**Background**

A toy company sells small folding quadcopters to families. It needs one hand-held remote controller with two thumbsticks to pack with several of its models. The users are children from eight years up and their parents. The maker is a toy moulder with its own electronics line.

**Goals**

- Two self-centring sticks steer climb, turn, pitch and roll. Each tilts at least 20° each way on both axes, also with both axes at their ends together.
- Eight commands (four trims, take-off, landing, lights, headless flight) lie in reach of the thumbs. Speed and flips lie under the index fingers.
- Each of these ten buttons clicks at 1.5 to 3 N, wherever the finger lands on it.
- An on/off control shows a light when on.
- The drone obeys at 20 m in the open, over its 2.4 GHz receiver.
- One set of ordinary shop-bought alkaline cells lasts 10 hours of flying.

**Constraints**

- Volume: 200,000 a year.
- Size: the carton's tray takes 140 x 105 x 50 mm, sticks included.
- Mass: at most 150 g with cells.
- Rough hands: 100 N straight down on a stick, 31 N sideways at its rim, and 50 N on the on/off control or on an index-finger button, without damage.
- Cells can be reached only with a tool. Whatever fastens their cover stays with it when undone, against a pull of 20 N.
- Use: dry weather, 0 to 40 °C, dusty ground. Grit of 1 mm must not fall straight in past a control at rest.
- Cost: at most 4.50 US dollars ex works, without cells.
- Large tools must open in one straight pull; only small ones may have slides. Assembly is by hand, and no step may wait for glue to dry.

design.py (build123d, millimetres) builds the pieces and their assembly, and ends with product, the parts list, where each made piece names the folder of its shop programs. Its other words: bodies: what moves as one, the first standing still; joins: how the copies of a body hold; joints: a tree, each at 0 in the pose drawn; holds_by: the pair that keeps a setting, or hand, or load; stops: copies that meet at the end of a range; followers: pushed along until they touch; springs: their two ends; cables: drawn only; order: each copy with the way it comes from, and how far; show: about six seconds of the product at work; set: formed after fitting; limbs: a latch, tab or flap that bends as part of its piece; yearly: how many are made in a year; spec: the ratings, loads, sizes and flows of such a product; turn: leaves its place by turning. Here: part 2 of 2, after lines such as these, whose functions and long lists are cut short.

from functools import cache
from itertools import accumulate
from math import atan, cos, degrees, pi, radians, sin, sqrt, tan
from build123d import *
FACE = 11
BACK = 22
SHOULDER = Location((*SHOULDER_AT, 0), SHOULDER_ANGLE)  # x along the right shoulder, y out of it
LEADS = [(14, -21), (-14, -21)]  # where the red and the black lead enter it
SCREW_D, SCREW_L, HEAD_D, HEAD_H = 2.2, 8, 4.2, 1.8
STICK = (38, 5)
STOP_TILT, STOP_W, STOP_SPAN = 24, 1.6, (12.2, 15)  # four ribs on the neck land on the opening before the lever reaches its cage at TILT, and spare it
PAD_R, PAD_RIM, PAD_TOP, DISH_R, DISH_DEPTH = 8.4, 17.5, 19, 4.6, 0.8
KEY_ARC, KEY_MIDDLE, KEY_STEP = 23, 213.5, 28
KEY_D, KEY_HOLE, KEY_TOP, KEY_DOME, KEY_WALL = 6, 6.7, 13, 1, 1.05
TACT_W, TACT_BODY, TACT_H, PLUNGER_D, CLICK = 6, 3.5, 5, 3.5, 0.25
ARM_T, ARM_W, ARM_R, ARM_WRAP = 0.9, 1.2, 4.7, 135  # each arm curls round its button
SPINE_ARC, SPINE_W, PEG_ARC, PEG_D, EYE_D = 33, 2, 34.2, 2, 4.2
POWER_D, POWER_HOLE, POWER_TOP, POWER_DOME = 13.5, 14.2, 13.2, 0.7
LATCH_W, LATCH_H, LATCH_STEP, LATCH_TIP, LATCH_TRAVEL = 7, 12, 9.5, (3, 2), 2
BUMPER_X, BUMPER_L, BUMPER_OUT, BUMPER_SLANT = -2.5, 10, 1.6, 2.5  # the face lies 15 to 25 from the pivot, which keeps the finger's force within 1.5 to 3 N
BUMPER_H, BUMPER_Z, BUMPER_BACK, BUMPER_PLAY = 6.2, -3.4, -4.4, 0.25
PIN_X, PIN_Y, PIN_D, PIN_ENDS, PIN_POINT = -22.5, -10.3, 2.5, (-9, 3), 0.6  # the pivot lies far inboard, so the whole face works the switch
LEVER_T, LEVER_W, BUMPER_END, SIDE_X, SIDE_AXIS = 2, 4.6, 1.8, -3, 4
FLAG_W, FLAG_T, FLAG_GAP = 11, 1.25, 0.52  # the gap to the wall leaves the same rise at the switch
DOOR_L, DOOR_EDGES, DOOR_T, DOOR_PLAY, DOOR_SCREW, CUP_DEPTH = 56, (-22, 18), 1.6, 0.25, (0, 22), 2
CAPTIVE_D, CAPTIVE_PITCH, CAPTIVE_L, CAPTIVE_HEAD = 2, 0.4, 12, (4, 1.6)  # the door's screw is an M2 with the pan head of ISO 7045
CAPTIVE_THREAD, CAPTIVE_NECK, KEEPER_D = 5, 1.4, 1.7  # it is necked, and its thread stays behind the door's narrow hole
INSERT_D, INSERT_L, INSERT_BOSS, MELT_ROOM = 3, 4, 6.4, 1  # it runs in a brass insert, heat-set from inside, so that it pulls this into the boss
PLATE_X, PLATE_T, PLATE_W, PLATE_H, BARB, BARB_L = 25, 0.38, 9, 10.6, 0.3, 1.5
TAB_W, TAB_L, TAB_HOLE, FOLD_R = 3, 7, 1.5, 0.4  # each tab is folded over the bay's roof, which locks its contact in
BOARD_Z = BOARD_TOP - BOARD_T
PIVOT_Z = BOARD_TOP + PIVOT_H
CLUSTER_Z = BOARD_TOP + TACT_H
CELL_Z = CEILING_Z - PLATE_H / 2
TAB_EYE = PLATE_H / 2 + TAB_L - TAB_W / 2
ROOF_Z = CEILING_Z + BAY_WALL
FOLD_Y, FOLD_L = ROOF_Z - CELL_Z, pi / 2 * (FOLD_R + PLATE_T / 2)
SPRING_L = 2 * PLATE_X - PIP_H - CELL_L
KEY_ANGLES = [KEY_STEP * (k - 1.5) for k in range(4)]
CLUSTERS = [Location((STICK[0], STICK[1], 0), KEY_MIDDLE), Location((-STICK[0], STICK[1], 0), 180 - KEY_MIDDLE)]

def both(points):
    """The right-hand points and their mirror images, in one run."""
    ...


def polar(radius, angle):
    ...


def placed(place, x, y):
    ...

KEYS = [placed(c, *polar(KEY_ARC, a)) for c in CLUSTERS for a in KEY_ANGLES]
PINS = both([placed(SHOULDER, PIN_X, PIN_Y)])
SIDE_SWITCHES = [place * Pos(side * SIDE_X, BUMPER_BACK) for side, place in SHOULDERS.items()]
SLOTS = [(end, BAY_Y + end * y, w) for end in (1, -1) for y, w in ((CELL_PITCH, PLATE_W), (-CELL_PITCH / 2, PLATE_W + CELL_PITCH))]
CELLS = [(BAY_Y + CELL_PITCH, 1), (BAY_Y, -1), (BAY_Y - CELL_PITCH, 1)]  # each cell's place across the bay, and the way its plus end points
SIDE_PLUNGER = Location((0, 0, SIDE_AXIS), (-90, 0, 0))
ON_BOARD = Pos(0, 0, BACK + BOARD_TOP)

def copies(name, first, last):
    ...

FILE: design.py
def key_limb(n):
    """Face button n with its arm. The whole arm bends"""
    angle, place = KEY_ANGLES[(n - 1) % 4], CLUSTERS[(n - 1) // 4]
    (x, y), root = polar(KEY_ARC, angle), polar(ARM_ROOT, angle)
    reach = ARM_R + ARM_W / 2 + 0.2
    box = [[x - reach, min(y - KEY_HOLE / 2, root[1] - 1), CLUSTER_Z - 1], [root[0], max(y + reach, root[1] + 1), KEY_TOP + 1]]
    return {"name": f"key {n}", "of": f"Button cluster-{(n + 3) // 4}", "box": box, "at": [*placed(place, *root), BACK + CLUSTER_Z + ARM_T / 2],
            "axis": [*polar(1, place.orientation.Z + angle - 90), 0], "range": [0, KEY_SWING]}


ARM_ROOT = SPINE_ARC - SPINE_W
# A button goes in until its switch bottoms, taking up any play; the ranges are those without play
KEY_SWING = degrees(CLICK / (ARM_ROOT - KEY_ARC + PLUNGER_D / 2))

SWING = degrees(CLICK / (SIDE_X - PIN_X + PLUNGER_D / 2))
OUT_SWING = -degrees(FLAG_GAP / (SIDE_X / 2 + FLAG_W / 2 - PIN_X))
EYE_X, EYE_Z = PLATE_X + PLATE_T + FOLD_R + TAB_EYE - FOLD_Y - FOLD_L, ROOF_Z + FOLD_R + PLATE_T / 2
# Places and headings of a lead's loop round the stick's post and through the grip
SLACK = [((32, 0, -12), (0, 1)), ((41, 16, -12), (1, 0)), ((52, 2, -10), (0, -1)), ((55, -20, -9), (0, -1)), ((44, -29, -11), (-1, 0)), ((24, -22.5, -9), (-1, 0))]
HANDS = {1: "right", 2: "left"}
BLACK, GREY = "#242426 plastic", "#5c626b plastic"
STICK_UNIT, FACE_UNIT = "thumbstick module 13 mm, 2 x 10 kohm, spring-centred", "tactile switch 6 x 6 x 5, 12 V 50 mA, 1.6 N"
SIDE_UNIT, POWER_UNIT = "right-angle tactile switch 6 x 6, 12 V 50 mA, 2 N", "latching push switch 7 x 7, 30 V 0.1 A"
OUTSIDE, INSIDE = [0, 0, -1], [0, 0, 1]

product = {
    "name": "Toy drone transmitter",
    "yearly": 200000,
    "pieces": {
        "Front shell": {"folder": "front_shell", "material": "ABS", "finish": BLACK, "set": True},
        "Rear shell": {"folder": "rear_shell", "material": "ABS", "finish": BLACK},
        "Battery door": {"folder": "battery_door", "material": "ABS", "finish": BLACK},
        "Stick cap": {"folder": "stick_cap", "material": "ABS", "finish": GREY},
        "Button cluster": {"folder": "button_cluster", "material": "ABS", "finish": GREY},
        "Power button": {"folder": "power_button", "material": "PC", "finish": "#66707a translucent plastic"},
        "Right shoulder button": {"folder": "right_shoulder_button", "material": "ABS", "finish": GREY},
        "Left shoulder button": {"folder": "left_shoulder_button", "material": "ABS", "finish": GREY},
        "Main board": {"folder": "main_board", "material": "FR4", "finish": "green plastic"},
        "Plus contact": {"folder": "plus_contact", "material": "steel DC01", "finish": "nickel", "set": True},
        "Minus contact": {"folder": "minus_contact", "material": "steel DC01", "finish": "nickel", "set": True},
        "Bridge contact": {"folder": "bridge_contact", "material": "steel DC01", "finish": "nickel", "set": True},
        "Mirrored bridge contact": {"folder": "mirrored_bridge_contact", "material": "steel DC01", "finish": "nickel", "set": True},
        "Contact spring": {"folder": "contact_spring", "material": "spring steel", "finish": "nickel"},
        "Stick module": {"bought": STICK_UNIT, "finish": "zinc steel", "grams": 3},
        "Stick potentiometer": {"bought": STICK_UNIT, "finish": "green plastic", "material": "PA6", "grams": 0.4},
        "Stick yoke": {"bought": STICK_UNIT, "finish": "white plastic", "material": "acetal (POM)", "grams": 0.2},
        "Stick lever": {"bought": STICK_UNIT, "finish": "black plastic", "material": "acetal (POM)", "grams": 0.5},
        "Face switch": {"bought": FACE_UNIT, "finish": "black plastic", "grams": 0.25},
        "Face plunger": {"bought": FACE_UNIT, "finish": "black plastic", "grams": 0.03},
        "Shoulder switch": {"bought": SIDE_UNIT, "finish": "black plastic", "grams": 0.45},
        "Shoulder plunger": {"bought": SIDE_UNIT, "finish": "black plastic", "grams": 0.03},
        "Power switch": {"bought": POWER_UNIT, "finish": "white plastic", "grams": 0.6},
        "Power plunger": {"bought": POWER_UNIT, "finish": "blue plastic", "grams": 0.1},
        "Lamp": {"bought": "LED 3", "finish": "red plastic"},
        "Cell": {"bought": "CELL AAA"},
        "Screw": {"bought": f"TAPPING {SCREW_D}x{SCREW_L}"},
        "Door screw": {"bought": f"captive pan head screw M{CAPTIVE_D} x {CAPTIVE_L}, neck {CAPTIVE_NECK}, cross recess", "finish": "zinc steel", "grams": 0.3,
                       "threads": [{"male": True, "d": CAPTIVE_D, "pitch": CAPTIVE_PITCH, "from": [0, 0, CAPTIVE_THREAD - CAPTIVE_L], "to": [0, 0, -CAPTIVE_L]}]},
        "Door insert": {"bought": f"INSERT M{CAPTIVE_D}x{INSERT_L}"},
    },
    "bodies": {
        "case": ["Front shell-1"],
        "power button": ["Power button-1", "Power plunger-1"],
        **{f"{hand} yoke": [f"Stick yoke-{n}"] for n, hand in HANDS.items()},
        **{f"{hand} stick": [f"Stick lever-{n}", f"Stick cap-{n}"] for n, hand in HANDS.items()},
        **{f"{hand} shoulder": [f"{hand.title()} shoulder button-1"] for hand in HANDS.values()},
        **{f"{hand} plunger": [f"Shoulder plunger-{n}"] for n, hand in HANDS.items()},
        **{f"plunger {n}": [f"Face plunger-{n}"] for n in range(1, 9)},
    },
    "joins": [
        *[[unit, "Main board-1", "solder"] for unit in copies("Stick module", 1, 2) + copies("Stick potentiometer", 1, 4) + copies("Face switch", 1, 8) + copies("Shoulder switch", 1, 2) + ["Power switch-1", "Lamp-1"]],
        *[[f"Stick cap-{n}", f"Stick lever-{n}", "press"] for n in HANDS],  # on crush ribs
        *[[f"Button cluster-{n}", "Front shell-1", "stake"] for n in HANDS],
        ["Power button-1", "Power plunger-1", "press"],  # on crush ribs
        ["Door insert-1", "Rear shell-1", "press"],  # pressed in hot, flush with its boss; the plastic sets in its knurl
        *[[contact, "Rear shell-1", "press"] for contact in ("Plus contact-1", "Minus contact-1", "Bridge contact-1", "Mirrored bridge contact-1")],  # barbs hold each in its slot, and its folded tab locks it
        # Each collar is flared over its spring's end coil; the collars are drawn straight
        ["Contact spring-1", "Mirrored bridge contact-1", "crimp"], ["Contact spring-2", "Bridge contact-1", "crimp"], ["Contact spring-3", "Minus contact-1", "crimp"],
    ],
    "limbs": [key_limb(n) for n in range(1, 9)],
    "joints": [
        # No friction holds a stick: the spring inside its module centres both axes
        *[{"name": name, "type": "hinge", "on": "case", "moves": f"{hand} yoke", "at": [*both([STICK])[n - 1], BACK + PIVOT_Z], "axis": [-1, 0, 0], "range": [-STOP_TILT, STOP_TILT],
           "holds_by": [f"Stick module-{n}", f"Stick yoke-{n}"]} for (n, hand), name in zip(HANDS.items(), ("pitch", "throttle"))],
        *[{"name": name, "type": "hinge", "on": f"{hand} yoke", "moves": f"{hand} stick", "at": [*both([STICK])[n - 1], BACK + PIVOT_Z], "axis": [0, 1, 0], "range": [-STOP_TILT, STOP_TILT],
           "holds_by": [f"Stick yoke-{n}", f"Stick lever-{n}"]} for (n, hand), name in zip(HANDS.items(), ("bank", "yaw"))],
        # The switch latches part-way down, and its spring lifts the button after a second push
        {"name": "power", "type": "slide", "on": "case", "moves": "power button", "at": [0, 0, BACK + FACE], "axis": [0, 0, -1], "range": [0, LATCH_TRAVEL], "holds_by": ["Power switch-1", "Power plunger-1"]},
        # A shoulder button lies on its plunger at 0, and floats from there out to the wall
        *[{"name": f"{hand} shoulder", "type": "hinge", "on": "case", "moves": f"{hand} shoulder", "at": [*PINS[n - 1], BACK + BUMPER_Z], "axis": [0, 0, 2 * n - 3], "range": [OUT_SWING, SWING]} for n, hand in HANDS.items()],
        *[{"name": f"{hand} plunger", "type": "slide", "on": "case", "moves": f"{hand} plunger", "at": list((ON_BOARD * SIDE_SWITCHES[n - 1] * SIDE_PLUNGER).position),
           "axis": list(-SIDE_SWITCHES[n - 1].y_axis.direction), "range": [0, CLICK]} for n, hand in HANDS.items()],
        *[{"name": f"plunger {n}", "type": "slide", "on": "case", "moves": f"plunger {n}", "at": [*KEYS[n - 1], BACK + CLUSTER_Z], "axis": [0, 0, -1], "range": [0, CLICK]} for n in range(1, 9)],
    ],
    "followers": [
        *[{"joint": f"{hand} plunger", "between": [f"Shoulder plunger-{n}", f"{hand.title()} shoulder button-1"], "toward": -1} for n, hand in HANDS.items()],
        *[{"joint": f"plunger {n}", "between": [f"Face plunger-{n}", f"key {n}"], "toward": -1} for n in range(1, 9)],
    ],

    "stops": [
        *[{"joint": name, "at": end, "between": [f"Stick cap-{n}", "Front shell-1"]} for n, names in ((1, ("pitch", "bank")), (2, ("throttle", "yaw"))) for name in names for end in (-STOP_TILT, STOP_TILT)],
        {"joint": "power", "at": 0, "between": ["Power plunger-1", "Power switch-1"]},
        {"joint": "power", "at": LATCH_TRAVEL, "between": ["Power plunger-1", "Power switch-1"]},
        *[{"joint": f"{hand} shoulder", "at": OUT_SWING, "between": [f"{hand.title()} shoulder button-1", "Front shell-1"]} for hand in HANDS.values()],
    ],

    "springs": [{"copy": f"Contact spring-{n}", "from": ["case", [-way * PLATE_X, y, BACK + CELL_Z]], "to": ["case", [way * (SPRING_L - PLATE_X), y, BACK + CELL_Z]]} for n, (y, way) in enumerate(CELLS, 1)],
    "cables": [  # long enough to be soldered into tab and board with the shells lying side by side
        {"d": 1.1, "finish": f"{colour} plastic", "through": [
            ["case", [end * EYE_X, y, BACK + EYE_Z], [end, 1, -0.5]],
            *[["case", [end * x, v, BACK + z], [end * way[0], way[1], 0]] for (x, v, z), way in loop],
            ["case", [*lead, BACK + BOARD_Z], [0, 0, 1]]]}
        for colour, (end, y, _), loop, lead in zip(("red", "black"), SLOTS[::2], (SLACK[1:], SLACK), LEADS)
    ],
    "order": [
        {"put": ["Front shell-1"]},
        {"put": ["Power button-1"], "from": OUTSIDE, "travel": 25},  # once the board is in, a firm push seats it on its plunger
        {"put": copies("Button cluster", 1, 2), "from": OUTSIDE, "travel": 25},
        {"group": "board", "steps": [
            {"put": ["Main board-1"]},
            *[{"put": [f"{fixed}-{n}", f"{moving}-{n}"], "from": INSIDE, "travel": 20}
              for fixed, moving, count in (("Face switch", "Face plunger", 8), ("Shoulder switch", "Shoulder plunger", 2), ("Power switch", "Power plunger", 1)) for n in range(1, count + 1)],
            *[{"put": [f"Stick module-{n}", f"Stick yoke-{n}", f"Stick lever-{n}", *copies("Stick potentiometer", 2 * n - 1, 2 * n)], "from": INSIDE, "travel": 20} for n in HANDS],
            {"put": ["Lamp-1"], "from": INSIDE, "travel": 20},
            {"put": copies("Stick cap", 1, 2), "from": INSIDE, "travel": 20},
        ]},
        {"put": ["@board"], "from": OUTSIDE, "travel": 35},
        {"put": copies("Screw", 1, 4), "from": OUTSIDE, "travel": 15},
        {"put": ["Right shoulder button-1", "Left shoulder button-1"], "from": OUTSIDE, "travel": 15},
        {"group": "back", "steps": [
            {"put": ["Rear shell-1"]},
            {"put": ["Door insert-1"], "from": INSIDE, "travel": 10},
            {"put": ["Plus contact-1"], "from": OUTSIDE, "travel": 20},
            *[step for n, contact in enumerate(("Mirrored bridge contact-1", "Bridge contact-1", "Minus contact-1")) for step in (
                {"group": f"sprung contact {n + 1}", "steps": [{"put": [contact]}, {"put": [f"Contact spring-{n + 1}"], "from": [CELLS[n][1], 0, 0], "travel": 8}]},
                {"put": [f"@sprung contact {n + 1}"], "from": OUTSIDE, "travel": 20})],
        ]},
        {"put": ["@back"], "from": OUTSIDE, "travel": 25},
        {"put": copies("Screw", 5, 8), "from": OUTSIDE, "travel": 25},
        {"put": copies("Cell", 1, 3), "from": OUTSIDE, "travel": 20},
        {"put": ["Battery door-1"], "turn": {"at": [0, DOOR_EDGES[0], 0], "axis": [-1, 0, 0], "angle": 25}, "path": [[0, 1.5, -0.7], [0, 0, -15]]},
        {"put": ["Door screw-1"], "from": OUTSIDE, "travel": 15},  # driven once through the door's hole, it stays there
    ],
    "show": [
        {"move": {"power": LATCH_TRAVEL}, "seconds": 0.4},
        {"light": True, "move": {"power": 1}, "seconds": 0.4},
        {"move": {"throttle": STOP_TILT}, "seconds": 0.6},
        {"move": {"throttle": -STOP_TILT}, "seconds": 0.8},
        {"move": {"throttle": -21, "yaw": 21}, "seconds": 0.4},
        {"move": {"throttle": 0, "yaw": 0, "key 5": KEY_SWING}, "seconds": 0.5},
        {"move": {"key 5": 0, "yaw": 20, "pitch": STOP_TILT}, "seconds": 0.7},
        {"move": {"yaw": -20, "pitch": 0, "bank": STOP_TILT}, "seconds": 0.8},
        {"move": {"yaw": 0, "bank": -STOP_TILT, "right shoulder": SWING}, "seconds": 0.8},
        {"move": {"bank": 0, "right shoulder": 0, "key 2": KEY_SWING}, "seconds": 0.6},
        {"move": {"key 2": 0}, "seconds": 0.4},
    ],
    "spec": {"size": [125, 93, 45], "grams": 120, "volts": 4.5, "watts": 0.15, "loads": [
        {"on": "Stick cap-1", "newtons": 100, "way": OUTSIDE, "at": [*STICK, BACK + PIVOT_Z + PAD_TOP - DISH_DEPTH]},
        {"on": "Stick cap-2", "newtons": 31, "way": [1, 0, 0], "at": [-STICK[0] - PAD_R, STICK[1], BACK + PIVOT_Z + PAD_RIM]},
        {"on": "Power button-1", "newtons": 50, "way": OUTSIDE, "at": [0, 0, BACK + POWER_TOP]},
        {"on": "Right shoulder button-1", "newtons": 50, "way": list(-SHOULDER.y_axis.direction), "at": [*placed(SHOULDER, BUMPER_X, BUMPER_OUT), BACK + BUMPER_Z]},
    ]},
}
